Hospitals need to disinfect wards, theatres and corridors between patients without tying up a cleaner for each room. The product is a self-driving disinfection robot. It drives to a room, treats it with hydrogen peroxide fog, UV-C light and filtered air, and returns to its charging station. A supplier of ward equipment will sell it to hospitals, whose staff refill it, wipe it down, change its tubes and push it by hand when it is switched off.

It passes between beds and under low shelving, but must release fog high enough to fall over furniture. Floors may be damp, and its outside meets peroxide and UV-C daily. Anyone walking in must be safe from the light, and a stop button must halt all hazardous functions.

It takes the tubes that hospitals already stock: T8, 25 W, G13 caps, 437 mm between cap faces. The charging station, made for 24 V systems, connects through two contacts, centred 111 mm above the floor and 76 mm apart.

The maker builds equipment in sheet metal and plastics. It can have mould tools only for pieces up to about 250 mm, and two people assemble each robot with hand tools.

| Need | Target or limit |
|---|---|
| Yearly volume | 300 |
| Height while travelling / treating | 1,500 / 2,000 mm at most |
| Circle needed to turn, also while treating | 600 mm at most |
| Mass | 80 kg at most |
| Disinfectant carried | 1,000 ml, 1.1 kg |
| Fog | 350 g/h, released at least 1,500 mm up |
| UV-C lamp power | 200 W at least |
| Run time at 400 W | 2.5 h |
| Travel speed | 0.7 m/s at least |
| Door sill | 10 mm, floor dry or damp |
| Tilt, at full height and full tank | 10° without toppling |
| Lamps go out for a person | within 5 m, all round |
| Plastics under UV-C | IEC 60335-1 Annex T |

---

**What the limits ask for**

The fog must leave above the height at which the robot may travel, so the robot has to grow. The tall state, with 1.1 kg of liquid on top, sets stability. A 600 mm turning circle then limits the stance. I carry 65 kg as the design mass. A tally of pieces comes nearer 71 kg, so I size stability for 709 N including liquid.

**Design decisions**

1. **A mast that rises 465 mm.** A fixed tower would travel at its full 1,811 mm, over the vent tube, and miss the 1,500 mm limit. With the mast down the robot is 1,346 mm high. Raised, its jets stand about 1,720 mm up.

2. **Nine tubes, in places that close.** Eight tubes would just give 200 W. Nine give 225 W and divide evenly: three round the mast's neck and three in each of two side drums. Hinged lamp doors were the alternative. A leaf 148 mm wide, hinged on the 202 mm body radius, sweeps out to 350 mm, a 700 mm circle. A drum turns half a turn about its own axis instead, and even while it turns nothing on it reaches beyond about 251 mm from the mast's axis. Its closed face is part of the body.

3. **Two driven wheels and four omni wheels.** The drive wheels stand on the centre line, so the robot turns on the spot. Swivel castors lose on stance. With only 25 mm of trail, a 100 mm wheel sweeps 75 mm, so inside the 227 mm skirt its pivot could stand 152 mm out. The omni wheels stand 175 mm out.

4. **A sprung axle that resists roll.** Both drive wheels hang on milled aluminium arms, pivoted 95 mm ahead of the wheels and 30 mm above the floor.
   - Each 66 N spring acts at 153 mm from the pivot: 66 × 153/95 = 106 N. The drive's own weight brings each tyre to about 140 N.
   - A 30 mm cross beam joins the arms, so the 380 mm track works against roll.
   - With the pivots ahead, forward drive presses the tyres down; because they are low, a newton of braking takes only 0.32 N off. At a friction of 0.6 they pull 2 × 0.6 × 140/(1 − 0.6 × 0.32) = 208 N. At 0.4, on a damp floor, they pull 128 N.

5. **100 W gear motors that carry no wheel load.**
   - A 10 mm sill needs about 145 N, or 145/2 × 0.08 = 5.8 N m a wheel, against 7 N m rated and 15 peak.
   - The wheel runs on its own axle in two 6003 bearings. With half the robot on one tyre, the outer bearing sees 355 × 43/10 = 1.5 kN, about half its static rating.

6. **A lead screw for the lift.** Mast, head and liquid weigh about 90 N. A belt would need a brake to hold them. A Tr12 × 3 thread climbs at only 5°, so it holds by friction.
   - At 30 % efficiency it needs 90 × 0.003/(2π × 0.3) = 0.14 N m, and the motor gives 0.8.
   - At 420 rpm the stroke takes 22 s.
   - The screw stands 121 mm off the axis. Ball bushes 93 mm apart on two 16 mm shafts take the resulting 90 × 121/93 = 117 N couple.
   - The motor could still hurt a finger at the neck, so a pressure-sensitive edge there reverses it.

7. **Drums that yield to a hand.** A 10 rpm worm motor turns each drum in 3 s and holds it. A spring-loaded clutch slips at about 1.1 N m, an estimate to be tested. At the flap's edge, 75 mm out, that is 15 N.

8. **Fog from nine piezo discs.** Each must give 350/9 = 39 g/h. Wicks lift the liquid from one shallow tank. The overflow's lip stands 24 mm above the floor's main level, which over a 125 mm radius holds 1.18 l. The tray under the tank roofs the fan and fog board, and a gutter round them catches spills.

9. **Metal where UV-C is strongest.** The collar and the shields round the tubes' ends are aluminium. Body shells, top cover, flaps, door and head bowl stay ASA, under 60 µm of barrier paint. Four 140° radars, a quarter turn apart, overlap all round. Their contacts lie in series with every lamp's enable. Switches keep a bank dark until it is raised or open.

10. **Air through the sides.** On each side room air passes a plasma cell and a pleated filter, and a blower sends it out at the back. Filters pull out in drawers.

**Power and wiring**

A 24 V, 60 Ah lithium-ion battery lies low on the chassis plate. Iron phosphate cells in the same room hold 40 Ah, which lasts only 1.9 h with a fifth kept for the return. The 84 cells, 21 mm across and 70 mm high, stand within 242 × 176 mm of a case that measures 256 × 226 × 88 mm. They burn more readily than iron phosphate, so the case is steel, and the pack must be one tested to IEC 62619. Cells of 5.9 kg, a case of 1.9 kg and about 1.2 kg of holders, bars and electronics make 9 kg. The stop button drops a contactor that feeds drives, lift, drums, lamps and fog; the computer stays on. Ballasts ride with their tubes, so no lamp voltage crosses a moving joint. The mast's leads run in a drag chain. Each drum's feed hangs free for 650 mm and twists 90° either way.

**Making 300 a year**

- Large covers: ASA, and polypropylene for the head's dome, thermoformed or laser-cut and rolled hot. They exceed the limit on mould tools.
- Brow and filter drawers: injection moulded, with draft and round inside corners.
- Frame plates: laser-cut aluminium, with both shaft seats bored in one set-up.
- Brackets, trays and air ducts: laser-cut, and bent where needed.
- Arms, clevises and forks: milled aluminium. Posts and spacers of base and frame: bar, cut to length and tapped.
- Outlet ducts: nylon powder printing, because left and right differ.
- Tank: rotationally moulded HDPE. Neck: aluminium extrusion.
- Bought: motors, drive and omni wheels, bearings, shafts, screw, battery, ballasts, blowers, sensors and discs.

**Assembly and service**

1. Hang the axle, charging contacts, bumper and omni wheels under the chassis plate.
2. Add lidar, battery, springs and the electronics deck.
3. Bolt on the frame deck with its motors, screw, posts and shafts.
4. Fit air modules, drums, mast, top plate and sensor panels.
5. Close the shells. Add door, drawers, handle, top cover, shield and collar.
6. Build up the head. Neck tubes go in last, from outside.
7. Plug in the remaining leads, then close the base with its two half shells.

The half shells slide off forward and backward. With both off, and the lidar and the battery's straps removed, the battery slides out forward. A spanner on the screw's square top end winds the mast up without power.

**Check against the brief**

| Target | Verdict |
|---|---|
| 300 a year | Not shown: the processes chosen suit it, but tool times and assembly hours have to be worked out; not costed |
| Height | Met: 1,346 and 1,811 mm |
| Turning circle | Met: 524 mm, set by the handle; the wider base may take it up to 600 |
| Mass | Met by estimate as drawn: 65 to 71 kg, which leaves 9 for the wider base, the scanner and any ballast; weigh the first |
| Liquid | Met: at least 1.18 l up to the overflow |
| Fog | Height met, about 1,720 mm; output to be tested |
| Lamp power | Met: 225 W |
| Run time | Met by the sum with a new battery only, not shown over its life. With a fifth kept for the return it takes 400 × 2.5/(24 × 0.8) = 52.1 Ah. A charging station that stops at 28.8 V fills the 60 Ah battery to about nine tenths, 54 Ah, which gives 24 × 54 × 0.8/400 = 2.6 h. That leaves little for wear: a loss of 4 % makes it a miss. The station's end voltage is to be checked, and a larger battery or a smaller reserve settled before release |
| Speed | Met: 100 rpm on 160 mm wheels is 0.84 m/s |
| Sill | To be tested dry and forward: 208 N against 145 takes the omni wheels over, but for the drive wheels the assumed friction of 0.6 is barely enough. Missed dry and backward, 2 × 0.6 × 140/(1 + 0.6 × 0.32) = 141 N. Missed damp, 128 N: it needs a run-up, and forward only. From a standstill the drive wheels climb 10 mm only at a friction of √(80² − 70²)/70 = 0.55, so the tyres need a tread that grips so when damp, to be tested. Instead of backing over a sill, the robot turns on the spot and crosses forward |
| Tilt | Met sideways by estimate. Not shown fore-and-aft: nose uphill only 2 % is left, so the wider base must add to it; diagonals to be tested |
| Person within 5 m | 6 m sensor range; to be tested in furnished rooms. The radars take out what stands still, so their filter must be set to keep a motionless person, and that proved too |
| Annex T | To be tested, for paint and for plastics left bare |
| Tubes, charging contacts | Met: the given sizes are used |
| Pushing by hand, switched off | A button at the handle frees the brakes while it is held, as long as the battery has charge; the force to push is to be worked out |
| Peroxide and wiping | To be tested on paints, plastics, seals and bare metals; whatever suffers needs another material or coating |

For the tilt I take the centre of mass at 483 mm. At 10° the moment is 709 × 0.483 × sin 10° = 59 N m. The floor then carries 709 × cos 10° = 698 N, of which the tyres take 280. An omni pair lifts at 418 × 0.16 = 67 N m, and sideways the uphill wheels are all unloaded at 280 × 0.19 + 418 × 0.07 = 82 N m. Nose uphill, though, the brakes hold 709 × sin 10° = 123 N, which presses the tyres down by 0.32 × 123 = 39 N and leaves the omni wheels 379 × 0.16 = 61 N m.

Three weak spots remain. A push of roughly 90 N at the handle can overturn the raised robot; the base must widen within the 600 mm circle, with its omni wheels further out, though that takes room between beds. Push tests, also against a sill, must show how far, and whether it needs ballast too. A stop from full speed takes about 0.2 m on a dry floor, far more than the 10 mm rubber strips can absorb, so forward travel relies on lidar and cameras. It needs a safety-rated laser scanner that stops the wheels without the computer, and sees further than the stop on a damp floor; its room in the base has to be worked out. With the mast up the robot is limited to 0.3 m/s.

To the buyer: the model that follows has none of these changes yet. No robot should go to a hospital before the wider base, the scanner and the new tyres are in and tested, and the lamps' cut-off and the other open tests are passed; until then sills fall short of what you asked.

design.py (build123d, millimetres) builds the pieces and their assembly, and ends with product, the parts list, where each made piece names the folder of its shop programs. Its other words: bodies: what moves as one, the first standing still; joins: how the copies of a body hold; joints: a tree, each at 0 in the pose drawn; stops: copies that meet at the end of a range; couples: gears, screws, belts and cables; rolls: how it runs on the floor; springs: their two ends; cables: drawn only; order: each copy with the way it comes from, and how far; show: about six seconds of the product at work; along: threaded on before the wire is fixed; yearly: how many are made in a year; spec: the ratings, loads, sizes and flows of such a product; drives: what moves each axis; tools: tool points with their payload; unit: two parts of one bought reducer or screw. Part 1 of 7:

FILE: design.py
"""Hospital disinfection robot: a two-wheel round base, a body with two revolving lamp drums, and a lifting mast with a fog head."""

import functools
import math

from build123d import *

# The front is -y. An azimuth runs from the front toward +x. Heights are above the floor, with the mast raised.

# ---------------------------------------------------------------- outer shape
WALL = 3  # covers
DRAFT, TOOL_DRAFT = 1, 3  # in a hollow tool or a mould, and on a raised tool
BASE_R = 250
BODY_R = 202
SKIRT_R, SKIRT_T, SKIRT_Z, SKIRT_TOP, SKIRT_SCREW_Z = 229, 2, 14, 44, 26
RING_Z, RING_ROUND, RING_BORE_R = 38, 10, SKIRT_R + 0.1  # bumper ring
BAND_Z, BAND_TOP = 96, 134  # dark band
EDGE_Z, EDGE_H, EDGE_T, EDGE_ARC = 68, 24, 10, 56  # rubber safety edges: middle, height, depth, half angle
SHOULDER_Z, SHOULDER_ROUND = 222, 50
FLARE_R, FLARE_Z, FLARE_ROUND, FLARE_LEAN = 207, 300, 100, 10
BASE_TOP = 320
VISOR_R, VISOR_Y, VISOR_Z = 131, -110, 215  # the bulge over the lidar
SLOT_Z, SLOT_H, SLOT_PATH_R, SLOT_END_R, SLOT_ARC = 229, 30, 274, 55, 67  # lidar slot
SHELL_Z, SEAM_Z, BODY_TOP, TOP_ROUND = 305, 1070, 1085, 10
DISH_R, DISH_FLOOR_R, DISH_Z, DISH_ROUND = 138, 116, 1059, 25
COLLAR_BORE_R, COLLAR_R, COLLAR_T, COLLAR_SCREW_R, COVER_HOLE_R = 90, 112, 4, 106, 99
COLLAR_SCREW_AZ = (-135, -45, 45, 135)
NECK_EDGE_R, NECK_EDGE, NECK_EDGE_AZ, NECK_EDGE_HOLE = 96, (8, 10, 3), 160, 4  # safety edge on the collar: wide, high, corner; and its lead
FIT, GLUE, FORMED = 0.3, 0.1, 0.2  # where one cover slides over another; a glued seam; what a formed wall may gain
RING_ARC = 179.95  # half of a ring that is rolled from a strip
BASE_GAP = 0.5  # the base's covers come off in halves: each keeps so far from the body and from their seam

FLAP_AZ, FLAP_ARC, FLAP_Z, FLAP_H = 59, 21.5, 374, 624
FLAP_GAP_ARC, FLAP_GAP = 1.3, 3  # a turning flap passes the shells' edges at 2.5
SEAM_AZ = FLAP_AZ + FLAP_ARC + FLAP_GAP_ARC
FRONT_ARC, REAR_ARC = SEAM_AZ - 0.05, 180 - SEAM_AZ - 0.05
AIR_AZ, HATCH_ARC, HATCH_Z, HATCH_H = 120, 21.5, 372, 68
VENT_W, VENT_L, VENT_COLUMNS, VENT_STEP, VENT_ZS, VENT_CORNER = 2.2, 65, 20, 1.8, (492, 566), (9, 3)  # VENT_STEP in degrees; the outer slots are shorter
GRILLE_L, GRILLE_COLUMNS, GRILLE_STEP = 11, 3, 1.6  # before the gas sensor
VOICE_L, VOICE_COLUMNS = 50, 9  # before the speaker
OUTLET_AZ, OUTLET_W, OUTLET_COLUMNS, OUTLET_STEP = 152, 6, 8, 2.4  # where the cleaned air leaves
WINDOWS = ((20, 560, 950), (11, 975, 1058))  # behind the door: half angle, from, to

DOOR_BACK_Y, DOOR_W, DOOR_Z, DOOR_TOP, DOOR_CORNER, DOOR_DRAFT = -160, 216, 470, 1044, 92, 14  # outline where the flanks start
DOOR_FACE, DOOR_FACE_Z, DOOR_LEAN, DOOR_CROWN, DOOR_ROUND = 236, 980, 3.2, 320, 6
DOOR_SEAT_R = BODY_R + 0.2
BROW_R, BROW_Z, BROW_LEAN, BROW_T = 238, 981, 22, 3.5
BROW_W, BROW_DROP, BROW_CORNER, BROW_FLARE = 188, 56, 24, 7  # its lower edge lies BROW_DROP under the stop button
BROW_LAND, BROW_LIP_DROP, BROW_LIP_R = 1.5, 49, 1000  # it ends in a land above, and along an arc below, not in knife edges
WELL_ROUND = 1.5  # inside corners of the stop button's cup
STOP_Z, WELL_D, WELL_DEPTH, WELL_WALL, STOP_HOLE = 1026, 56, 28, 2.5, 22.3  # the well leaves 13 for the fingers that twist the head free
STOP_NOTCH_W, STOP_NOTCH_Z = 66, 1022
CAMERA_Z, CAMERA_HOLE, BEZEL = 905, 24, (14, 27, 1.5)  # bezel: bore, outside, height
DEPTH_Z, DEPTH_SLOT_W, DEPTH_SLOT_L = 661, 14, 84
DOOR_SEAM_Z, DOOR_SEAM_R, DOOR_SEAM_DEPTH = 790, 2, 0.4
LUG_Z, LUG_Y, FOOT_Z, FOOT_T, FOOT_SCREW_X = 714, -190, 535, 8, 72  # the door's four screws

HANDLE_Z, HANDLE_H, HANDLE_T, HANDLE_ROUND, HANDLE_R, HANDLE_BEND = 1028, 25, 8, 2, 258, 32
HANDLE_AZ, HANDLE_FOOT, HANDLE_KICK, HANDLE_SCREWS = 107, (42, 24), 40, (-7, 13)
HANDLE_SPACER = (5.3, 10, 10)  # bore, outside, length: the screws clamp metal, not the shell
RELEASE_Z = 1000  # the button that frees the brakes lies at the fingertips of a hand on the handle

STROKE = 465
NECK_R, NECK_WALL, NECK_END = 86, 2.5, 1480
CHANNEL_AZ, CHANNEL_W, CHANNEL_FLOOR_R, CHANNEL_FLOOR_W = (0, 120, 240), 68, 52, 36
NECK_LAMP_R, PORT_R, PORT_D, PORT_THREAD = 69, 75, 12, (5, 18)
LINER_T = 0.5

# Aluminium shields keep the UV-C off the plastics and the rubber next to the tubes
SHIELD_T, SHIELD_CLEAR = 0.5, 2  # under the lamp holders; they keep so far back from holes that wires pass
DISH_SHIELD_T, DISH_SHIELD_R, DISH_SHIELD_PLAY, DISH_SHIELD_ROUND = 0.8, 141, 1.5, 4  # it lines the dish, and ends below the cover's top
DISH_SHIELD_DROP = 34  # its skirt runs down through the top plate, past the ends of the tubes
SHIELD_BREAK, EDGE_FOIL_T = 0.2, 0.2
BARRIER_UM = 60  # paint on the covers that the tubes shine on
NECK_TOP, COLLAR_Z = NECK_END + SHIELD_T, DISH_Z + DISH_SHIELD_T
COLLAR_TOP = COLLAR_Z + COLLAR_T

# Head: heights above the neck's top
HEAD_R, SLEEVE_R, SLEEVE_H, CONE_H, BOWL_H, LIGHT_H = 185, 89, 62, 140, 173, 16
BOWL_ROUNDS = (5, 35, 38)
DOME_SPHERE, DOME_CENTRE, CROWN_H, DOME_ROUND, DOME_HOLE = 336, -82.5, 248, 12, 72
NOZZLES, NOZZLE_AZ, NOZZLE_TILT, NOZZLE_D, NOZZLE_H = 9, 20, 22, 64, 9
CAP_D, CAP_H, CAP_ROUND = 132, 27, 4
VENT_TUBE_D, VENT_TUBE_SEAT, VENT_TUBE_WALL, VENT_TUBE_L, VENT_TUBE_TILT, VENT_TUBE_AZ = 10, 10.1, 1.5, 66, 24, -120

# ---------------------------------------------------------------- standard faces
TUBE_D, TUBE_L, PIN_PITCH, PIN_D, PIN_L = 26, 437, 12.7, 2.4, 7.3  # T8 tube with G13 caps
TUBE_CAP = (TUBE_D - 2, 25.5, 14)  # bore, outside, length
HOLDER_D, HOLDER_H, HOLDER_FLOOR, HOLDER_LEAD = 30, 14, 3.5, 10  # G13 holder; its leads leave HOLDER_LEAD off the middle
HOLDER_PEG = (4, 6.8, 2.8)  # bore, outside, length of the peg round those leads, which keeps the holder from turning
LAMP_SPAN = TUBE_L + 2 * HOLDER_H + 1
CLEAR = {2.9: 3.2, 3: 3.4, 3.5: 3.8, 4: 4.5, 5: 5.5, 6: 6.6, 8: 8.5, 10: 10.5}
PILOT = {2.9: 2.3, 3.5: 2.8}
SUNK = {3: 6.8, 4: 9, 5: 11.2, 6: 13.5}  # countersinks for ISO 10642 heads
PITCH = {3: 0.5, 4: 0.7, 5: 0.8, 6: 1, 8: 1.25, 10: 1.5}
LEAD_HOLE, PEG_HOLE, LEAD_IN = 5, 7, 0.4
STOP_COLLAR, STOP_HEAD, STOP_RISE, STOP_TRAVEL = (29.5, 11), (30, 19), 39, 5  # 22 mm emergency stop button
STOP_THREAD, STOP_NUT, STOP_BLOCK = (22, 13), (29, 6), (38, 20, 47)
PUSH_HOLE, PUSH_HEAD, PUSH_THREAD, PUSH_NUT = 19.2, (22, 2), (19, 16), (22, 3, 2)  # 19 mm panel push button; nut: across flats, height, how far it is drawn behind the head
PUSH_BUTTON, PUSH_RISE, PUSH_TRAVEL, PUSH_DEPTH, PUSH_TAB = (14.5, 2.8), 2.3, 2.5, 30, (4.75, 7)

# ---------------------------------------------------------------- base
PLATE_T, PLATE_Z, DECK_Z = 4, 124, SLOT_Z - 4
PLATE_TOP, DECK_TOP = PLATE_Z + PLATE_T, DECK_Z + PLATE_T
PLATE_R, DECK_R, SHELF_R, SHELF_ARC = BASE_R - WALL - 2, 215, 241, 76
WHEEL_D, WHEEL_W, TRACK = 160, 34, 380
AXLE_Z, WHEEL_X = WHEEL_D / 2, (TRACK - WHEEL_W) / 2
WHEEL_SLOT = (44, 166)
ARM_X, ARM_T, ARM_R, EYE_R, TAIL_L, TAIL_H = 130, 32, 31, 13, 78, 16
ARM_MID = ARM_X + ARM_T / 2
PIVOT_Y, PIVOT_Z = -95, 30  # far ahead and low, so that a newton of braking takes only 0.32 N off the tyre
ARM_DROP = AXLE_Z - PIVOT_Z
ARM_L, ARM_SLOPE = math.hypot(PIVOT_Y, ARM_DROP), math.degrees(math.atan2(ARM_DROP, -PIVOT_Y))
TRAVEL = 10
DROOP, BUMP = (math.degrees(math.asin((ARM_DROP + lift) / ARM_L)) - ARM_SLOPE for lift in (-TRAVEL, TRAVEL))
BEAM_D, BEAM_AT, BEAM_THREAD = 30, (-50, -26), (8, 20)  # it joins both arms, so that the wheels' whole track holds the tower sideways
BEAM_DOWEL, BEAM_DOWEL_X, BEAM_DOWEL_DEPTH = (5, 20), 9.5, 13
DIAMOND_LAND, DIAMOND_W = 1.5, 4.2  # one of each end's two dowels is a diamond pin: it stops the arm turning, and gives way along the line of the two
DIAMOND_SHANK, DIAMOND_COLLAR, DIAMOND_SEAT = 5.02, (6.5, 1.5), (7, 1.7)  # its shank is r6, and its collar is caught in a counterbore of the arm
WHEEL_BEARING = (17, 35, 10)  # 6003
GEAR_D, GEAR_L, GEAR_PILOT, GEAR_PCD = 60, 42, 30, 48
MOTOR_D, MOTOR_L, BRAKE_L, ENCODER_L = 57, 48, 20, 12
TANG_W, TANG_L, AXLE_COLLAR_D, AXLE_COLLAR_L = 8, 7, 22, 9
SEAT_X = ARM_X + ARM_T - 2 * WHEEL_BEARING[2]
AXLE_L = WHEEL_X + WHEEL_W - 0.5 - SEAT_X
AXLE_THREAD = (6, 17)
KEY_W, KEY_L, KEY_SINK = 5, 20, 3  # DIN 6885 A
RETAINER_T = 2
PIVOT_D, PIVOT_BUSH = 12, (12, 14, 9, 20)  # bush: bore, outside, length, flange
CLEVIS_W, CLEVIS_GAP, CLEVIS_D, CLEVIS_BRIDGE, CLEVIS_SCREW = 50, ARM_T + 2.2, 25, 62, 11
CLEVIS_THREAD = (6, 18)
SPRING_Y, SPRING_D, SPRING_WIRE, SPRING_COILS, SPRING_FREE = 58, 22, 2.2, 20, 180  # 66 N, which puts 140 N on a tyre
SPRING_Z = AXLE_Z + TAIL_H / 2
SPRING_HOLE, ROD_D, ROD_SLOT, ROD_THREAD, ROD_HOLE, ROD_HOLE_Z = 32, 12, (28, 13), (6, 16), 3, 55
REBOUND_D, REBOUND_T = 24, 5
REBOUND_TOP = round(PIVOT_Z + (ARM_DROP - TAIL_H / 2) / math.cos(math.radians(DROOP)) + (SPRING_Y + REBOUND_D / 2 - PIVOT_Y) * math.tan(math.radians(DROOP)), 1)
ROD_Z = REBOUND_TOP - REBOUND_T
CASTOR_D, CASTOR_W, CASTOR_HUB_D, CASTOR_SLEEVE = 100, 33, 92, (12.04, 17, 34)  # omni wheels: with no swivel to make room for, they are large and stand far out
ROLLERS, ROLLER_D, ROLLER_L, ROLLER_PIN = 6, 15, 29, 4  # in each of two rows
CASTORS = [(x, y) for y in (-160, 160) for x in (-70, 70)]  # as far out as the skirt allows
FORK_BRIDGE, FORK_THREAD = 20, (6, 14)
BASE_POST_D, BASE_POST_THREAD = 25, (6, 16)
BASE_POSTS = [(s * x, y) for x, y in ((150, -66), (112, 130)) for s in (-1, 1)]  # the battery slides out between the front two
BATTERY = (256, 226, 88)
TRAY_T, TRAY_LIP, TRAY_WING, STRAP_T, STRAP_W, STRAP_X, STRAP_FOOT = 2, 20, 110, 2, 25, 50, 27
STRAP_SCREW_Y = BATTERY[1] / 2 + 17
BATTERY_Z = PLATE_TOP + TRAY_T
LIDAR_Y, LIDAR_Z, LIDAR_BODY, LIDAR_HEAD, LIDAR_SCREW = -205, 190, (50, 50, 34), (44, 34), 19
LIDAR_RISER_Y, LIDAR_FOOT_Y, LIDAR_FOOT_X, BRACKET_T = -172, -158, 15, 2
SCAN_WALL, SCAN_H, SCAN_T = [(32, -176), (140, -118), (214, -44)], 32, 2
SCAN_TAB_AT, SCAN_TAB_W, SCAN_TAB_L, SCAN_SCREW = 40, 30, 22, 14
EYE, EYE_AT_R, EYE_SCREW, EYE_NOSE, EYE_H, EYE_HOLE = (24, 20, 32), 232, (18, 0), (16, 3), 22, 24  # rangers and dock receiver look out through the rear base shell
RANGER_AZ, DOCK_AZ = (210, 150), 180
CLIFF, CLIFF_R, CLIFF_HOLE = (24, 14, 14), 212, 10  # a cliff sensor beside each ranger sees the floor behind the castors
CONTACT_Y, CONTACT_Z, CONTACT_X, CONTACT, CONTACT_PITCH = 230, 111, 38, (56, 14, 3), 36
CONTACT_BLOCK, CONTACT_BLOCK_SCREW, CONTACT_ARC = (140, 20, 25), 47, 17
BLOCK, BLOCK_HOLE = (20, 30, 15), 7  # fixing block: across, radial, high; hole from its inner end
BAR_RS, BAR_ARC, BAR_Z, BAR_T = (224, 246), 62, 72, 5  # a steel bar behind each safety edge leads a bump into the chassis
RING_SPACER_D, RING_SPACER_THREAD, RING_SPACER_AZ = 20, (6, 15), (-50, -22, 22, 50)
RING_BLOCK_AZ, RING_BLOCK_R, RING_BLOCK_H, RING_BLOCK_Z, RING_SCREW_R = 58, 214, 20, 20, 236
BAND_BLOCK_H, BAND_BLOCK_R, BAND_THREAD = 12, BASE_R - WALL - 0.05, (4, 10)
BAND_BLOCK_AZ = [end + az for end in (0, 180) for az in (-84, -38, 38, 84)]
BAND_SCREW_R, BAND_SCREW_Z = BAND_BLOCK_R - BLOCK[1] + BLOCK_HOLE, PLATE_Z - BAND_BLOCK_H / 2
BASE_LOOM_D, GROMMET_WALL, GROMMET_LIP = 36, 1.5, 1.5
BASE_LOOMS, CHASSIS_LOOMS = [(-54, 176), (54, 176)], [(-22, 180), (22, 180)]
EDGE_LEAD, LIDAR_LOOM, LIDAR_LOOM_D = 6, (-21, -131), 18  # holes for the leads of the safety edges and the lidar
BUMP_PAD = (20, 3)
MOTOR_WAY = (46, 16)  # the lift motor comes out downward through a slot in the base deck: its width, and its run toward the middle

# Units on the base deck: middle, size, and their two screws from the middle
COMPUTER_AT, COMPUTER, COMPUTER_SCREW = (-93, -22), (100, 110, 44), (0, 62)
DRIVER_AT, DRIVER, DRIVER_SCREW = (0, 92), (120, 76, 32), (67, 0)
CONTACTOR_AT, CONTACTOR, CONTACTOR_SCREW = (140, 105), (40, 40, 48), (0, 27)
FUSE_AT, FUSE, FUSE_SCREW = (-135, 105), (24, 50, 22), (0, 31)
BUS_AT, BUS, BUS_SCREW = (103, 78), (26, 60, 26), (0, 36)
DIODE_AT, DIODE, DIODE_SCREW = (0, 135), (40, 30, 20), (27, 0)  # on the chassis plate
EAR_T, EAR_W = 2, 14
SOCKET, SOCKET_BORE = (9.6, 9.6, 4), 7.6  # keyed sockets on top of these units
COMPUTER_PORTS = {"supply": (36, 45), "CAN": (36, 30), "speaker": (0, 45), "lidar": (36, -45), "camera": (18, -45), "gas sensor": (18, 45), "depth camera": (-6, -45)}
DRIVER_PORTS = {"plus": (22, 6), "minus": (22, -8), "CAN": (40, -28), "release": (-10, 10),
                **{f"{hand} {lead}": (s * x, 30) for hand, s in (("right", -1), ("left", 1)) for lead, x in (("motor", 50), ("brake", 40), ("encoder", 30))}}
CONTACTOR_PORTS = {"plus": (13, -13), "minus": (13, 0), "driver plus": (-13, 0), "driver minus": (-13, -13), "ballasts": (-13, 13), "board": (13, 13), "coil": (0, 13)}
FUSE_PORTS = {"in": (0, 18), "release": (0, 0), "out": (0, -18)}
DIODE_PORTS = {"in": (-6, 6), "out": (6, 6)}
CHAIN_PORTS = {"in": (-6, 0), "out": (6, 0)}  # the rear sensors hang one after the other on one lead
BUS_PORTS = {"minus": (-6, 24), "plus": (-6, 10), "contactor plus": (6, -22), "contactor minus": (6, -8), "board": (-6, -22), "computer": (-6, -8)}
BOARD_T, BOARD_HOLE, BOARD_INSET, BOARD_SPACER = 1.6, 3.2, 5, 10
CONTROL_AT, CONTROL_BOARD, FOG_BOARD = (55, -22), (170, 100), (104, 74)
PLUG_PITCH, FOG_PLUG_PITCH, PLUG_INSET, PLUG_END_INSET, PLUG_H = (18, 15, 16, 16), (25, 25), 14, 6, 9  # keyed sockets in rows along a board's sides, then along its ends
CONTROL_PLUGS = (("right flap switches", "right flap", "mast", "stop", "lift encoder", "lift motor", "lift switches", "left flap", "left flap switches"),
                 ("right plasma", "right fan", "computer", "base sensors", "driver", "left fan", "left plasma", "lamps", "coil", "logic supply", "power supply"),
                 ("front presence", "battery", "right presence"), ("neck edge", "left presence", "rear presence"))
FOG_PLUGS = (("tray 2",), ("supply", "tray 3", "tray 1", "fan"))

# ---------------------------------------------------------------- frame and lift
FRAME_T, FRAME_Z, TOP_Z = 6, 355, 1040
FRAME_TOP, TOP_TOP = FRAME_Z + FRAME_T, TOP_Z + FRAME_T
FRAME_R, FRAME_FLAT, TOP_HOLE_R = BODY_R - WALL - FIT, 196, 93
SPACER_D, FRAME_THREAD = 20, (6, 18)
SPACERS = [(s * x, y) for x, y in ((100, -112), (178, 0), (20, 178)) for s in (-1, 1)]
POST, POST_X, POST_Y = 20, 70, 162
POSTS = [(x, y) for y in (-POST_Y, POST_Y) for x in (-POST_X, POST_X)]
PANEL_T, PANEL_W, PANEL_Z, PANEL_TOP, PANEL_SCREW_ZS = 3, 160, 375, 1030, (400, 700, 1000)
PANEL_Y, STOP_RELIEF, STOP_NOTCH = POST_Y + POST / 2, (68, 70), (68, -176)
REAR_LOOMS, REAR_LOOM = [(-48, 150), (48, 150)], (38, 18)
FRONT_LOOM_Y, FRONT_LOOM = -161, (74, 20)
# The shells are screwed on from outside, the front one behind the door, so both come off with the mast down and the top cover in place
SHELL_SCREW_AZ, SHELL_HOLE, SHELL_SLOT, SHELL_THREAD = ((-16, 16), (172, 188)), 3.2, 6, (3, 9)  # front and rear; at the foot, upright slots let a shell grow
STANDOFF, STANDOFF_Z, STANDOFF_STUD = (5.5, BODY_R - WALL - PANEL_Y - PANEL_T), 505, 6  # behind the front shell's foot: across flats, length
SHELL_BLOCK, SHELL_PIN_AT, SHELL_PIN_SLOT, SHELL_BLOCK_R = (12, 24, 8), (180, -46), 5.3, BODY_R - WALL - GLUE  # block: from its pin inward, long, high
STOP_PIN = (5, 16)
HANDLE_BLOCK, HANDLE_BLOCK_SCREW, HANDLE_BLOCK_FACE = (60, 20, 24), 22, BODY_R - HANDLE_SPACER[2]

SHAFT_D, SHAFT_Y, SHAFT_SEAT, SHAFT_SINK = 16, 112, 16.01, 2.5  # each end stands in a bored seat, 16 H7
SHAFT_L = TOP_Z - FRAME_TOP + 2 * SHAFT_SINK
BALL_BUSH = (28, 37)  # LM16UU; the two on a shaft lie 93 apart
HOUSING = (34, 130, 50, 6, 42)  # outside, length, flange, its thickness, bolt circle
HOUSING_BORE, HOUSING_PLAY = 22, 0.03
BUSH_SEAT, HUB_BORE = BALL_BUSH[0] + 0.04, 8.02
SCREW_AT, SCREW_D, SCREW_LEAD, JOURNAL_D = (46, -112), 12, 3, 8  # Tr12 x 3
NUT = (22, 30, 40, 6, 31)  # as HOUSING
NECK_Z = NECK_END - LAMP_SPAN
CARRIAGE_T, CARRIAGE_R, CARRIAGE_EAR, NUT_EAR, CARRIAGE_HOLE = 12, 88, 26, 22, 64
CARRIAGE_Z = NECK_Z - CARRIAGE_T
BUSH_TOP = NECK_Z + HOUSING[3]
BUFFER_D, BUFFER_H, STOP_SLEEVE_D, STOP_SLEEVE_WALL = 32, TOP_Z - BUSH_TOP, 22, 2.5
STOP_SLEEVE_L = BUSH_TOP - HOUSING[1] - STROKE - BUFFER_H - FRAME_TOP
LIFT_MOTOR = (42, 41.5, 67, 14)  # diameter; gearbox, motor and encoder lengths
LIFT_BOSS, LIFT_PCD, LIFT_SHAFT_L, FLAT = 25, 32, 22, 1
LIFT_BEARING = (8, 22, 7)  # 608
THRUST_D, THRUST_FLOOR, THRUST_BORE, THRUST_PCD, THRUST_SPACER, THRUST_CAP_T = 56, 4, 18, 47, 40, 2
THRUST_H, KEY_WAY = THRUST_FLOOR + 2 * LIFT_BEARING[2], 5  # a hexagon key reaches the lift motor's screws through block and cap
THRUST_Z = FRAME_TOP + THRUST_SPACER
SCREW_Z, SCREW_END = THRUST_Z + THRUST_H, 38  # the screw's shoulder, and its plain end below it
SCREW_L, SCREW_SQUARE = TOP_Z - 2 - SCREW_Z, (5.5, 7)  # a spanner on the square end winds the mast up without its motor
SCREW_BUSH = (8, 10, 7.5, 15)
COUPLING_D, COUPLING_Z, COUPLING_NOSE, COUPLING_SCREWS = 20, FRAME_TOP + 2, (11, 6), (8, 26)
COUPLING_L = THRUST_Z + THRUST_FLOOR - COUPLING_Z
CHAIN_AT, CHAIN_D, CHAIN_FIXED_Z = (-50, -29), 16, 745
CHAIN_END, CHAIN_END_SCREW = (18, 30, 24), 10
SWITCH_D, SWITCH_L, SWITCH_GAP, SWITCH_NUT_H = 8, 50, 2, 4  # M8 x 1 proximity switch
LIFT_SWITCH_L, LIFT_SWITCH_Y, SWITCH_LEAD_DROP, FINGER = 30, 146, 25, 20  # the lift's are short, and leave 17 for their leads; the carriage reaches out to them with a finger
LIFT_SWITCH_ZS = (CARRIAGE_Z + CARRIAGE_T / 2 - STROKE, CARRIAGE_Z + CARRIAGE_T / 2)
LAMP_FUSES, LAMP_FUSES_Z, LAMP_FUSES_SCREW, FUSE_WINDOW = (76, 50, 26), 560, 32, (48, 22)  # the ballasts' fuses stand out through the rear panel
LAMP_FUSE_PORTS = {"supply": (28, -1), "enables": (12, -1), "neck": (-28, -1), "right": (-28, 1), "left": (28, 1)}  # x, and below or above
SPEAKER_Z, SPEAKER_W, SPEAKER_D, SPEAKER_MAGNET, SPEAKER_PITCH = 700, 66, 61, 45, 53
MAIN_SWITCH, MAIN_SWITCH_Z, MAIN_SWITCH_SCREW, KNOB_HOLE = (44, 44, 38), 440, 17, 38
CAMERA, LENS_D, DEPTH_CAMERA, DEPTH_NOSE, DEPTH_LENS = (36, 36, 32), 20, (28, 90), 4.5, (8, 26)  # lens: diameter, pitch
PRESENCE, PRESENCE_Z = (36, 30, 18), 822  # four radars look out through the covers, a quarter turn apart: one on each panel, and one on a stand over each air duct
STAND_R, STAND_W, STAND_HEEL, STAND_REACH = 135, 60, 20, 35  # the middle of a stand's foot; from there to its heel, and to its face
GAS_SENSOR, GAS_Z, GAS_SEAL = (36, 36, 21), 396, (17, 35, 4)  # the rear shell squeezes the foam ring by a quarter and more
SENSOR_SCREW, SENSOR_LEAD, RELEASE_HOLE = (25, 0), 12, 26
LEAD_BUSH, PANEL_BUSH, LOOM_BUSH = (4, PEG_HOLE, 6, 9), (14, 17, 4, 20), (11, 14, 6, 17)  # nylon bushes for cables: bore, outside, length, flange; a USB-C plug passes the second

# ---------------------------------------------------------------- lamp drums
DRUM_R = 176  # from the mast to a drum's axis
LEDGE_R, LEDGE_Y, LEDGE_T = 74, -18, 8  # in a drum's coordinates the flap lies toward -y
HOOD_R, HOOD_Y, HOOD_T, HOOD_ARC, DRUM_FLOOR_T = 68, -23, 2, 80, 8
HOLDER_Z = (FLAP_H - LAMP_SPAN) / 2
HOOD_H = HOLDER_Z - SHIELD_T - LEDGE_T - DRUM_FLOOR_T
LEDGE_Z = DRUM_FLOOR_T + HOOD_H
DRUM_POST_D, DRUM_POST_ARC, DRUM_POST_HOLE, DRUM_POST_PLAY = 12, 65, 8, 0.06
DRUM_LAMPS = [(-36, 18), (0, 26), (36, 18)]
REFLECTOR_T, REFLECTOR = 1, [(-70, -8), (-25, 4), (25, 4), (70, -8)]
REFLECTOR_TAB, REFLECTOR_SCREWS = (44, 16), [(-17, 14), (17, 14)]
FLAP_KEY, KEY_RELIEF = (12, 1.5), 9  # a tongue of each floor and ledge lies in a pocket of the flap: wide, deep
BALLAST, BALLAST_SCREW, BALLAST_X, NECK_BALLAST_AZ = (30, 360, 21), 165, 8, 120  # each rides with its tubes: behind a drum's reflector, or inside the neck
BALLAST_Y = REFLECTOR[1][1] - (REFLECTOR_T + BALLAST[2]) / 2
FEED_D, FEED_X, WIRE_WAY_X, WIRE_WAY_D = 6, -24, 13, 16
GLAND, GLAND_H, GLAND_THREAD, GLAND_PITCH = (12, 15, 16.7), 22, 8, 1.5  # M12 cable gland: thread, across flats, cap
CLIP, CLIP_SPACER, CLIP_REACH = (10, 1.2, 11), 20, 70  # the feed's clip: band, its thickness, from cable to screw; it stands so far behind the drum's axis
STUB_FLANGE, STUB_T, STUB_PCD, STUB_D, STUB_JOURNAL, STUB_BORE, STUB_SPIGOT = 42, 4, 33, 22, 16, 10, 5
DRUM_BUSH = (16, 18, 9, 24)
STUB_SCREW_AZ, TARGET_X = (60, 180, 300), 30  # the switches' target stands on the side of the drum's stop pin, so it swings inward, away from the shell
# Slip clutch: a spring of 104 N presses the drum's floor on a lining. It slips at about 1.1 N m, which is 15 N at the flap's edge
LINING, CLUTCH_WASHER, CLUTCH_CAP, CLUTCH_THREAD = (16.5, STUB_FLANGE, 2), (17, 30, 3), (10.5, 30, 2.5), (10, 20)
CLUTCH_SPRING_D, CLUTCH_WIRE, CLUTCH_COILS, CLUTCH_FREE, CLUTCH_FITTED = 24, 2.5, 5, 38, 25
DRUM_STOP_R, DRUM_STOP_SINK, DRUM_STOP_HOLE = 40, 7, 4.95  # a pin under the drum meets a pin in the deck at each end of its half turn
WORM_BOX, WORM_END, WORM_MOTOR, WORM_SHAFT_L, WORM_BOSS = (40, 58, 33), 18, (31.5, 52), 15, 13
WORM_SCREWS = [(x, y) for y in (-13, 35) for x in (-15, 15)]
WORM_THRUST, WORM_SHAFT_IN, STUB_SLIDE = (12, 2), 10, 8.06  # the output shaft's thrust collar and its depth in the gearbox; the stub slides on the shaft
MOUNT, MOUNT_SCREW_X, MOUNT_BORE, MOUNT_SEAT = (64, 62, 5), 26, WORM_BOSS + 0.02, (DRUM_BUSH[1] + 0.04, 2.5)

# ---------------------------------------------------------------- air modules
DUCT_T, DUCT_W, DUCT_BACK, DUCT_FRONT, DUCT_H = 1.5, 136, 100, 185, 330
DUCT_FOOT, DUCT_FOOT_RS, DUCT_SCREW_X, DUCT_SCREW_RS = 15, (104, 174), 76, (116, 162)
HEAD_FAN, GUARD = (80, 25, 71.5, 76), (60, 2.5, 50, 58)  # side, depth, hole pitch, bore
BLOWER_R, BLOWER_OFFSET, BLOWER_H, BLOWER_WALL, BLOWER_MOUTH = 48, 6, 33, 1.5, (57, 49)  # the scroll lies BLOWER_OFFSET off the rotor; mouth: wide, and how far from the rotor
BLOWER_EAR_R, BLOWER_EAR_AZ, IMPELLER = 54, (110, -15), (76, 60, 30, 24)  # impeller: outside, inside its blades, hub, blades
BLOWER_ATS, BLOWER_TURNS = ((-132, 55), (120, 80)), (-40, 0)  # blowers are of one hand only, so the two sides differ
LUG_D, LUG_T = 10, 3
OUTLET_T, OUTLET_KNEES = 2, ((60.5, 142), (124, 150))  # a duct leads from each blower to the rear shell; its walls run straight back from these knees
OUTLET_LUGS = (((-55.5, 179), (-75.5, 111.5)), ((55.5, 179), (128.5, 136)))
CELL, CELL_R, CELL_Z, CELL_SCREW, CELL_FRAME, CELL_PLATES = (DUCT_W - 2 * DUCT_T, 32, 250), 167, 564, 95, (10, 20), 11  # it fills the duct from the drawer to the roof
CELL_LEAD_Z, CELL_LEAD_HOLE = CELL_Z + CELL[2] / 2 - 15, 12
DRAWER_SWITCH, DRAWER_SWITCH_R, DRAWER_SWITCH_SCREW, PLUNGER_D, PLUNGER_Z, PLUNGER_HOLE = (24, 16, 30), 90, (19, 0), 5, 24, 7
DUCT_LOOM, DUCT_LOOM_D = (40, -88), 14
DRAWER_W, DRAWER_WALL, DRAWER_BACK, DRAWER_GAP, DRAWER_DRAFT = 131, 2.2, DUCT_BACK + DUCT_T + 0.2, 1, 0.6
DRAWER_Z, DRAWER_H = HATCH_Z + DRAWER_GAP, HATCH_H - 3 * DRAWER_GAP
FILTER = (125, 70, 60)
FILTER_R, FILTER_RIM, FILTER_PLAY = DRAWER_BACK + 5 + FILTER[1] / 2, 5, 0.8
MAGNET, DRAWER_GRIP = (10, 3), (112, 7)
DRAWER_ROUND, DRAWER_WEB = DRAWER_WALL / 2, 1.5  # inside corners, and the web ahead of the filter
FILTER_BEAD = (1.5, 3.5, 0.8)  # the filter seals on a bead round the window, clear of the floor's corners: wide on top, at its foot, high

# ---------------------------------------------------------------- inside the head
FLANGE_R, FLANGE_T, MAST_LOOM_D = 82, 5, 12
COLUMN_D, COLUMN_R, COLUMN_AZ, COLUMN_THREAD = 12, 68, (90, 210, 330), (4, 12)
TANK_TRAY_R, TANK_TRAY_T, TANK_Z, TRAY_HUB_R, TRAY_SPOKE = 152, 3, 151, 100, 30  # its hub roofs the fog board and the fan, and drips into the gutter
COLUMN_L = TANK_Z - TANK_TRAY_T - WALL - FLANGE_T
TANK_R, TANK_SIDE, TANK_ROUND, TANK_PUSH = 128, 34, 8, (78, 5)
LEVEL_STEP = (8, 18, 23)  # a step in the floor under the mouth, which 1,000 ml just cover: radius on top and at its foot, height
TANK_PORT_R, OVERFLOW_AZ, TANK_OUTLET_AZ, WELD_FLANGE = 111, 280, 215, (18, 2)
OVERFLOW, OVERFLOW_ZS = (9, 12), (-10, 32)  # a standpipe holds the level under the wick holes: bore, outside; from, to
HOSE, HOSE_BEND, BARB, BARB_DROP, ELBOW_D = (6, 9), 22, (4.5, 6.6, 14), 11, 10  # barb: bore, outside, length
GUTTER_T, GUTTER_R, GUTTER_ZS, GUTTER_RS = 2, 165, (76, 130), (86, 82)  # it lines the bowl's cone, and takes 1.5 l of overflow and spills; last, its inner wall at foot and rim
GUTTER_FALL, GUTTER_ROUNDS = 1, (4, 6)  # its floor falls by so many degrees to a sump; the floor's inner and outer corner
SUMP_WS, SUMP_DEPTH, SUMP_ROUND = (32, 66), 10, 12  # the drain's mouth lies in the sump, below that floor; wide at its foot and on top
DRAIN_AZ, DRAIN_ZS, DRAIN_D, DRAIN_HOLE, DRAIN_NOSE = 155, (82, 107), 12, 12.2, 12  # self-closing couplings under the back of the head empty gutter and tank
DRAIN_FLANGE, DRAIN_NUT, DRAIN_GASKET, DRAIN_SQUEEZE = (20, 2), (17, 5), (12, 20, 2), 0.2
TANK_NECK_D, TANK_NECK_H, TANK_NECK_ROUND, TANK_MOUTH = 66, 115, 5, 50
TANK_H = TANK_SIDE + (TANK_R - TANK_NECK_D / 2) * math.tan(math.radians(NOZZLE_TILT))  # the shoulder lies square to the nozzles' stems
TANK_STRAP_W, TANK_STRAP_T, TANK_STRAP_RS, TANK_STRAP_SCREWS = 16, 3, (151, 130, 60, 39), (144, 46)
NOZZLE_HOLE, NOZZLE_SPIGOT, NOZZLE_BORE, NOZZLE_ROOF, NOZZLE_MOUTH = 42, (38, 9), 34, 3, 16  # the head's air reaches the jets through the spigot
NOZZLE_SEAL_WALL, NECK_SEAL_WALL, RIM_SEAL, RIM_GAP = 2.3, 3.5, (3, 1.5), 1.1  # they keep spills out of the head, and its air in
STEM_D, STEM_L, STEM_SHANK, STEM_CUP = 12, 9.5, 16, (23, 10)  # a stem is pushed into its seal in the tank by hand, down to its shoulder
STEM_BEAD_D, STEM_BEAD_L, STEM_RAMP = 12.6, 3, 1  # the bead keeps it there, and its ramp lets go
PIEZO_D, PIEZO_SEAT, PIEZO_T, PIEZO_SINK, PIEZO_SLOT, WICK_D, WICK_L = 20, 19.5, 3, 2.5, 3, 7.8, 82
WICK_BORE, WICK_COLLAR, WICK_COLLAR_DROP, SPRING_POCKET = 8, (11.2, 4), 8, 11.5  # a spring under the wick's collar holds it up to its disc
WICK_SPRING_D, WICK_WIRE, WICK_COILS, WICK_FREE, WICK_FITTED = 9.8, 0.6, 10, 20, 16  # 0.6 N
JETS, JET_D, JET_R = 6, 3, 15
PROBE_AZ, PROBE_HEAD, PROBE_L = 40, (16, 12), 39  # level probe
TRAY_SOCKET, TRAY_SOCKET_Z, TRAY_SOCKET_SCREW = (46, 12, 10), 77, (30, 0)  # high on the straps, well inside the ring of nozzles, and open to the side
TRAY_PORTS = {"disc 1": (-16.5, 0), "disc 2": (-5.5, 0), "spare": (5.5, 0), "disc 3": (16.5, 0)}
LED_STRIP = (1, 10)
WICK_HOLE_D, WICK_SEAL_WALL, WICK_SEAL_LIP = STEM_D + 4, 2.5, 1  # the stem squeezes the seal by a fifth
CAP_RECESS, CAP_BORE_H, CAP_SEAL, CAP_SEAL_Z = (122, 4), 19, (66, 4), 9.5
CAP_BORE_R, CAP_GROOVE = TANK_NECK_D / 2 + 0.7, (CAP_SEAL[0] / 2 + 0.85 * CAP_SEAL[1], 5.4)  # the cap pulls off its soft O-ring with about 40 N


# ================================================================ helpers
LOW = (Align.CENTER, Align.CENTER, Align.MIN)
HIGH = (Align.CENTER, Align.CENTER, Align.MAX)
UP, DOWN, FRONT, BACK = (0, 0, 1), (0, 0, -1), (0, -1, 0), (0, 1, 0)
SIDES, ENDS = (-1, 1), (0, 180)


def sin(degrees):
    return math.sin(math.radians(degrees))


def cos(degrees):
    return math.cos(math.radians(degrees))


def tan(degrees):
    return math.tan(math.radians(degrees))


def polar(r, azimuth):
    return r * sin(azimuth), -r * cos(azimuth)


def square(pitch_x, pitch_y=None):
    return [(x * pitch_x / 2, y * (pitch_y or pitch_x) / 2) for y in SIDES for x in SIDES]


def circle(pcd, start=45):
    return [polar(pcd / 2, start + 90 * k) for k in range(4)]


def around(azimuth, r=0, z=0):
    """A place at that azimuth, whose -y points outward."""
    return Rot(0, 0, azimuth) * Pos(0, -r, z)


def aim(point, direction):
    """A place whose z points in that direction."""
    return Plane(origin=point, z_dir=direction).location


def flat(place, points):
    """Where points of a place's xy plane lie on the floor plan."""
    return [tuple((place * Pos(*p)).position)[:2] for p in points]


def outline(corners):
    """A polygon on the xy plane; a corner's third number is its radius."""
    with BuildSketch() as sketch:
        Polygon(*[c[:2] for c in corners], align=None)
        for corner in corners:
            if len(corner) > 2:
                fillet(sketch.vertices().sort_by_distance((*corner[:2], 0))[0], corner[2])
    face = sketch.face()
    return face if face.normal_at().Z > 0 else -face


def inset(corners, wall):
    """The open line of corners, moved to its left by wall; radii follow."""
    points = [Vector(c[:2]) for c in corners]
    lefts = [(b - a).normalized().rotate(Axis.Z, 90) for a, b in zip(points, points[1:])]
    moved = []
    for corner, point, a, b in zip(corners, points, lefts[:1] + lefts, lefts + lefts[-1:]):
        p = point + (a + b) * (wall / (1 + a.dot(b)))
        moved.append((p.X, p.Y, *[r - math.copysign(1, a.cross(b).Z) * wall for r in corner[2:]]))
    return moved


def strip(points, t, radius=None):
    """The section of a bent sheet along its middle line; the inside radius is one thickness unless given."""
    line = [points[0], *[(*p, (radius or t) + t / 2) for p in points[1:-1]], points[-1]]
    return outline(inset(line, t / 2) + inset(line, -t / 2)[::-1])


def spun(corners):
    """The solid of an outline of (radius, height), turned about z."""
    with BuildPart() as solid:
        revolve(Plane.XZ * outline(corners), Axis.Z)
    return solid.part


def sector(r0, r1, start, end, z0, z1):
    """A part of a ring between two azimuths."""
    with BuildPart() as solid:
        revolve(Rot(0, 0, start - 90) * (Plane.XZ * outline([(r0, z0), (r1, z0), (r1, z1), (r0, z1)])), Axis.Z, end - start)
    return solid.part


def make_sleeve(bore, outside, length, edge=0):
    """A plain ring on z = 0: spacers, washers and buffers."""
    with BuildPart() as sleeve:
        Cylinder(outside / 2, length, align=LOW)
        Hole(bore / 2)
        if edge:
            chamfer(sleeve.edges().filter_by(GeomType.CIRCLE).group_by(SortBy.RADIUS)[-1], edge)
    return sleeve.part


def make_pillar(d, length, low, high):
    """A round post on z = 0, tapped at each end: (thread, depth)."""
    with BuildPart() as pillar:
        Cylinder(d / 2, length, align=LOW)
        chamfer(pillar.edges().filter_by(GeomType.CIRCLE), 0.5)
        Cylinder(low[0] / 2, low[1], align=LOW, mode=Mode.SUBTRACT)
        with Locations((0, 0, length)):
            Cylinder(high[0] / 2, high[1], align=HIGH, mode=Mode.SUBTRACT)
    return pillar.part


def holes(points, d):
    """Round holes in the sketch that is being built."""
    with Locations(*points):
        Circle(d / 2, mode=Mode.SUBTRACT)


def slab(section, plane, length):
    """A section of the xy plane, laid on another plane and drawn out evenly to both sides."""
    with BuildPart() as solid:
        extrude(plane * section, amount=length / 2, both=True)
    return solid.part


def within(frames, *places):
    return [frame * place for frame in frames for place in places]


def on(points, z=0):
    """Places at these points, upright; a screw there points down."""
    return [Pos(*point, z) for point in points]


def under(points, z=0):
    """Places at these points, upside down; a screw there points up."""
    return [Pos(*point, z) * Rot(180, 0, 0) for point in points]


def pair(x, y=0, at=(0, 0)):
    """Two points on opposite sides of a middle."""
    return [(at[0] + s * x, at[1] + s * y) for s in SIDES]


def shifted(points, by):
    return [(x + by[0], y + by[1]) for x, y in points]

# ================================================================ covers
RING_BLOCK_AZS = [end + s * RING_BLOCK_AZ for end in ENDS for s in SIDES]
SKIRT_SCREWS = [around(az, SKIRT_R, SKIRT_SCREW_Z - SKIRT_Z) * Rot(90, 0, 0) for az in RING_BLOCK_AZS]


def make_skirt():
    with BuildPart() as skirt:
        add(sector(SKIRT_R - SKIRT_T, SKIRT_R, -RING_ARC, RING_ARC, 0, SKIRT_TOP - SKIRT_Z))
        with Locations(*SKIRT_SCREWS):
            Hole(CLEAR[3.5] / 2, 2 * SKIRT_T)
    return skirt.part

def ring_body(wall=0.0, past=0.0):
    """The bumper ring's outside or, with wall, the room in it; past: how far it runs on over the rim."""
    height = BAND_Z - RING_Z
    side = inset([(0, 0), (BASE_R - height * tan(DRAFT), 0, RING_ROUND), (BASE_R + past * tan(DRAFT), height + past)], wall)
    return spun([*side, (0, side[-1][1])])


EDGE_LEADS = [around(az, BASE_R, EDGE_Z - RING_Z) * Rot(90, 0, 0) for az in ENDS]


def make_bumper_ring():
    with BuildPart() as ring:
        add(ring_body(0, 5))
        add(ring_body(WALL, 10), mode=Mode.SUBTRACT)
        split(bisect_by=Plane.XY.offset(BAND_Z - RING_Z), keep=Keep.BOTTOM)
        Hole(RING_BORE_R)
        with Locations(*EDGE_LEADS):
            Hole(EDGE_LEAD / 2, 2 * WALL)
    return ring.part


BAND_H, BAND_ARC = BAND_TOP - BAND_Z - 2 * GLUE, 90 - math.degrees(BASE_GAP / BASE_R)
CONTACT_WINDOWS = [(*sorted((180 + s * CONTACT_ARC, 180 + s * 2)), *[CONTACT_Z - BAND_Z - GLUE + k * (CONTACT[1] / 2 + 2) for k in SIDES]) for s in SIDES]
BAND_SCREWS = [around(az, BASE_R, BAND_SCREW_Z - BAND_Z - GLUE) * Rot(90, 0, 0) for az in BAND_BLOCK_AZ]


def make_dark_band():
    with BuildPart() as band:
        add(sector(BASE_R - WALL, BASE_R, -BAND_ARC, BAND_ARC, 0, BAND_H))
        with Locations(*BAND_SCREWS[:4]):
            CounterSinkHole(CLEAR[4] / 2, SUNK[4] / 2, 2 * WALL, counter_sink_angle=90)
    return band.part


def make_rear_band():
    with BuildPart() as band:
        add(make_dark_band().rotate(Axis.Z, 180))
        for window in CONTACT_WINDOWS:  # for the charging contacts
            add(sector(BASE_R - 10, BASE_R + 5, *window), mode=Mode.SUBTRACT)
    return band.part


def base_body(wall=0.0, past=15.0):
    """The base shell's outside or, with wall, the room in it, from its lower edge; it runs on by past at both ends."""
    shoulder, flare, top = SHOULDER_Z - BAND_TOP, FLARE_Z - BAND_TOP, BASE_TOP - BAND_TOP + past
    side = inset([(BASE_R + past * tan(DRAFT), -past), (BASE_R - shoulder * tan(DRAFT), shoulder, SHOULDER_ROUND),
                  (FLARE_R, flare, FLARE_ROUND), (FLARE_R - (top - flare) * tan(FLARE_LEAN), top)], wall)
    with BuildPart() as body:
        with Locations((0, VISOR_Y, VISOR_Z - BAND_TOP)):
            Sphere(VISOR_R - wall, rotation=(0, 0, 90))
        split(bisect_by=Plane.XY.offset(SLOT_Z - BAND_TOP + 5))
        add(spun([(0, side[0][1]), *side, (0, side[-1][1])]).rotate(Axis.Z, 90))
    return body.part


def base_half(way):
    """The half of the base's shell that lies that way. It slides off that way too, and lays battery, fuses and boards open."""
    with BuildPart() as half:
        add(base_body())
        add(base_body(WALL, 20), mode=Mode.SUBTRACT)
        Box(3 * BASE_R, 3 * BASE_R, BASE_TOP - BAND_TOP, align=LOW, mode=Mode.INTERSECT)
        Hole(BODY_R + BASE_GAP)
        split(bisect_by=Plane(origin=Vector(way) * BASE_GAP, z_dir=way))
    return half.part


def make_base_shell():
    with BuildPart() as shell:
        add(base_half(FRONT))
        with BuildSketch(Plane.XY.offset(SLOT_Z - BAND_TOP)):
            SlotArc(CenterArc((0, 0), SLOT_PATH_R, -90 - SLOT_ARC, 2 * SLOT_ARC), 2 * SLOT_END_R)
        extrude(amount=SLOT_H, mode=Mode.SUBTRACT)
    return shell.part


EYE_AZS = [*RANGER_AZ, DOCK_AZ]
EYE_WINDOWS = [around(az, BASE_R, PLATE_TOP + EYE_H - BAND_TOP) * Rot(90, 0, 0) for az in EYE_AZS]


def make_rear_base_shell():
    with BuildPart() as shell:
        add(base_half(BACK))
        with Locations(*EYE_WINDOWS):  # for the rangers and the dock receiver
            Hole(EYE_HOLE / 2, 2 * WALL)
    return shell.part


# Openings in the body's shells: between two azimuths, and two heights above the lower edge
FRONT_WINDOWS = [*[(*sorted((s * (2 * FLAP_AZ - SEAM_AZ), s * 90)), FLAP_Z - FLAP_GAP - SHELL_Z, FLAP_Z + FLAP_H + FLAP_GAP - SHELL_Z) for s in SIDES],
                 *[(-arc, arc, z0 - SHELL_Z, z1 - SHELL_Z) for arc, z0, z1 in WINDOWS]]
HATCHES = [(az - HATCH_ARC, az + HATCH_ARC, HATCH_Z - SHELL_Z, HATCH_Z + HATCH_H - SHELL_Z) for az in (AIR_AZ, 360 - AIR_AZ)]


def shell_face(azimuth, z, turn=0):
    """A plane on the body's skin, seen from outside, in a shell's coordinates."""
    return Plane(around(azimuth, BODY_R, z - SHELL_Z) * Rot(90, 0, turn))


SHELL_TOP_Z, SHELL_FOOT_Z = TOP_Z + FRAME_T / 2, FRAME_Z + FRAME_T / 2
FRONT_FIXINGS = [*[(az, SHELL_TOP_Z, SHELL_HOLE, SHELL_HOLE) for az in SHELL_SCREW_AZ[0]], (0, STANDOFF_Z, SHELL_SLOT, SHELL_HOLE)]
REAR_FIXINGS = [(az, z, length, SHELL_HOLE) for z, length in ((SHELL_TOP_Z, SHELL_HOLE), (SHELL_FOOT_Z, SHELL_SLOT)) for az in SHELL_SCREW_AZ[1]]


def opening(length, width):
    """An upright slot, or a round hole."""
    with BuildSketch() as shape:
        if length > width:
            SlotOverall(length, width, rotation=90)
        else:
            Circle(width / 2)
    return shape.sketch


def pierce(openings):
    """Cuts the shell that is being built. Each opening is its azimuth, middle, length and width."""
    faces = [shell_face(az, z) * opening(length, width).face() for az, z, length, width in openings]
    extrude(Sketch(faces), amount=2 * WALL, both=True, mode=Mode.SUBTRACT)


def make_front_shell():
    with BuildPart() as shell:
        add(sector(BODY_R - WALL, BODY_R, -FRONT_ARC, FRONT_ARC, 0, SEAM_Z - SHELL_Z))
        for window in FRONT_WINDOWS:
            add(sector(BODY_R - 10, BODY_R + 5, *window), mode=Mode.SUBTRACT)
        pierce(FRONT_FIXINGS)
    return shell.part


def spread(middle, count, step):
    return [middle + (k - (count - 1) / 2) * step for k in range(count)]


VENT_TRIMS = [*VENT_CORNER, *[0] * (VENT_COLUMNS - 2 * len(VENT_CORNER)), *VENT_CORNER[::-1]]
HANDLE_HOLE_AZ = [180 + s * (180 - HANDLE_AZ - math.degrees(math.asin(t / BODY_R))) for s in SIDES for t in HANDLE_SCREWS]
HANDLE_HOLE = HANDLE_SPACER[1] + 2 * FIT
REAR_OPENINGS = [
    *[(az, z - s * trim / 2, VENT_L - trim, VENT_W) for side in (AIR_AZ, 360 - AIR_AZ) for s, z in zip(SIDES, VENT_ZS) for az, trim in zip(spread(side, VENT_COLUMNS, VENT_STEP), VENT_TRIMS)],
    *[(az, HANDLE_Z, HANDLE_HOLE, HANDLE_HOLE) for az in HANDLE_HOLE_AZ],
    # Air outlets, gas sensor, speaker, main switch, brake release and screws
    *[(az, FRAME_Z - BLOWER_H / 2, BLOWER_H - 2 * OUTLET_T, OUTLET_W) for side in (OUTLET_AZ, 360 - OUTLET_AZ) for az in spread(side, OUTLET_COLUMNS, OUTLET_STEP)],
    *[(az, z, length, VENT_W) for z, length, count in ((GAS_Z, GRILLE_L, GRILLE_COLUMNS), (SPEAKER_Z, VOICE_L, VOICE_COLUMNS)) for az in spread(180, count, GRILLE_STEP)],
    (180, MAIN_SWITCH_Z, KNOB_HOLE, KNOB_HOLE), (180, RELEASE_Z, PUSH_HOLE, PUSH_HOLE), *REAR_FIXINGS]


def make_rear_shell():
    with BuildPart() as shell:
        add(sector(BODY_R - WALL, BODY_R, 180 - REAR_ARC, 180 + REAR_ARC, 0, SEAM_Z - SHELL_Z))
        for hatch in HATCHES:
            add(sector(BODY_R - 10, BODY_R + 5, *hatch), mode=Mode.SUBTRACT)
        pierce(REAR_OPENINGS)
    return shell.part


def cover_body(wall=0.0, past=0.0):
    """The top cover's outside or, with wall, the room under it; past: how far it runs on below its edge."""
    top, floor = BODY_TOP - SEAM_Z, DISH_Z - SEAM_Z
    side = inset([(BODY_R + past * tan(TOOL_DRAFT), -past), (BODY_R - top * tan(TOOL_DRAFT), top, TOP_ROUND), (DISH_R, top, DISH_ROUND), (DISH_FLOOR_R, floor, 6), (0, floor)], wall)
    return spun([(0, side[0][1]), *side])


COLLAR_SCREWS = [polar(COLLAR_SCREW_R, az) for az in COLLAR_SCREW_AZ]
NECK_EDGE_LEAD = polar(NECK_EDGE_R, NECK_EDGE_AZ)


def make_top_cover():
    with BuildPart() as cover:
        add(cover_body(0, 20))
        add(cover_body(WALL, 25), mode=Mode.SUBTRACT)
        add(spun([(BODY_R - 15, -30), (BODY_R + 5, -30), (BODY_R + 5, 0), (BODY_R - 15, 0)]), mode=Mode.SUBTRACT)
        Hole(COVER_HOLE_R)
        with Locations(*COLLAR_SCREWS):
            Hole(CLEAR[4] / 2)
    return cover.part


def make_collar():
    with BuildPart() as collar:
        add(make_sleeve(2 * COLLAR_BORE_R, 2 * COLLAR_R, COLLAR_T))
        with Locations(*on(COLLAR_SCREWS, COLLAR_T)):
            CounterSinkHole(CLEAR[4] / 2, SUNK[4] / 2, counter_sink_angle=90)
        with Locations(NECK_EDGE_LEAD):
            Hole(NECK_EDGE_HOLE / 2)
    return collar.part


def dish_shield_line(past=0.0):
    """The face of the dish shield that looks away from the tubes, from beyond its rim to the foot of its skirt; past: how far it runs on below."""
    top, skirt = BODY_TOP - DISH_Z, COLLAR_BORE_R + DISH_SHIELD_T
    return [(BODY_R, top), (DISH_R - DISH_SHIELD_PLAY, top, DISH_ROUND), (DISH_FLOOR_R - DISH_SHIELD_PLAY, 0, DISH_SHIELD_ROUND),
            (skirt, 0, 2 * DISH_SHIELD_T), (skirt, -DISH_SHIELD_DROP - past)]
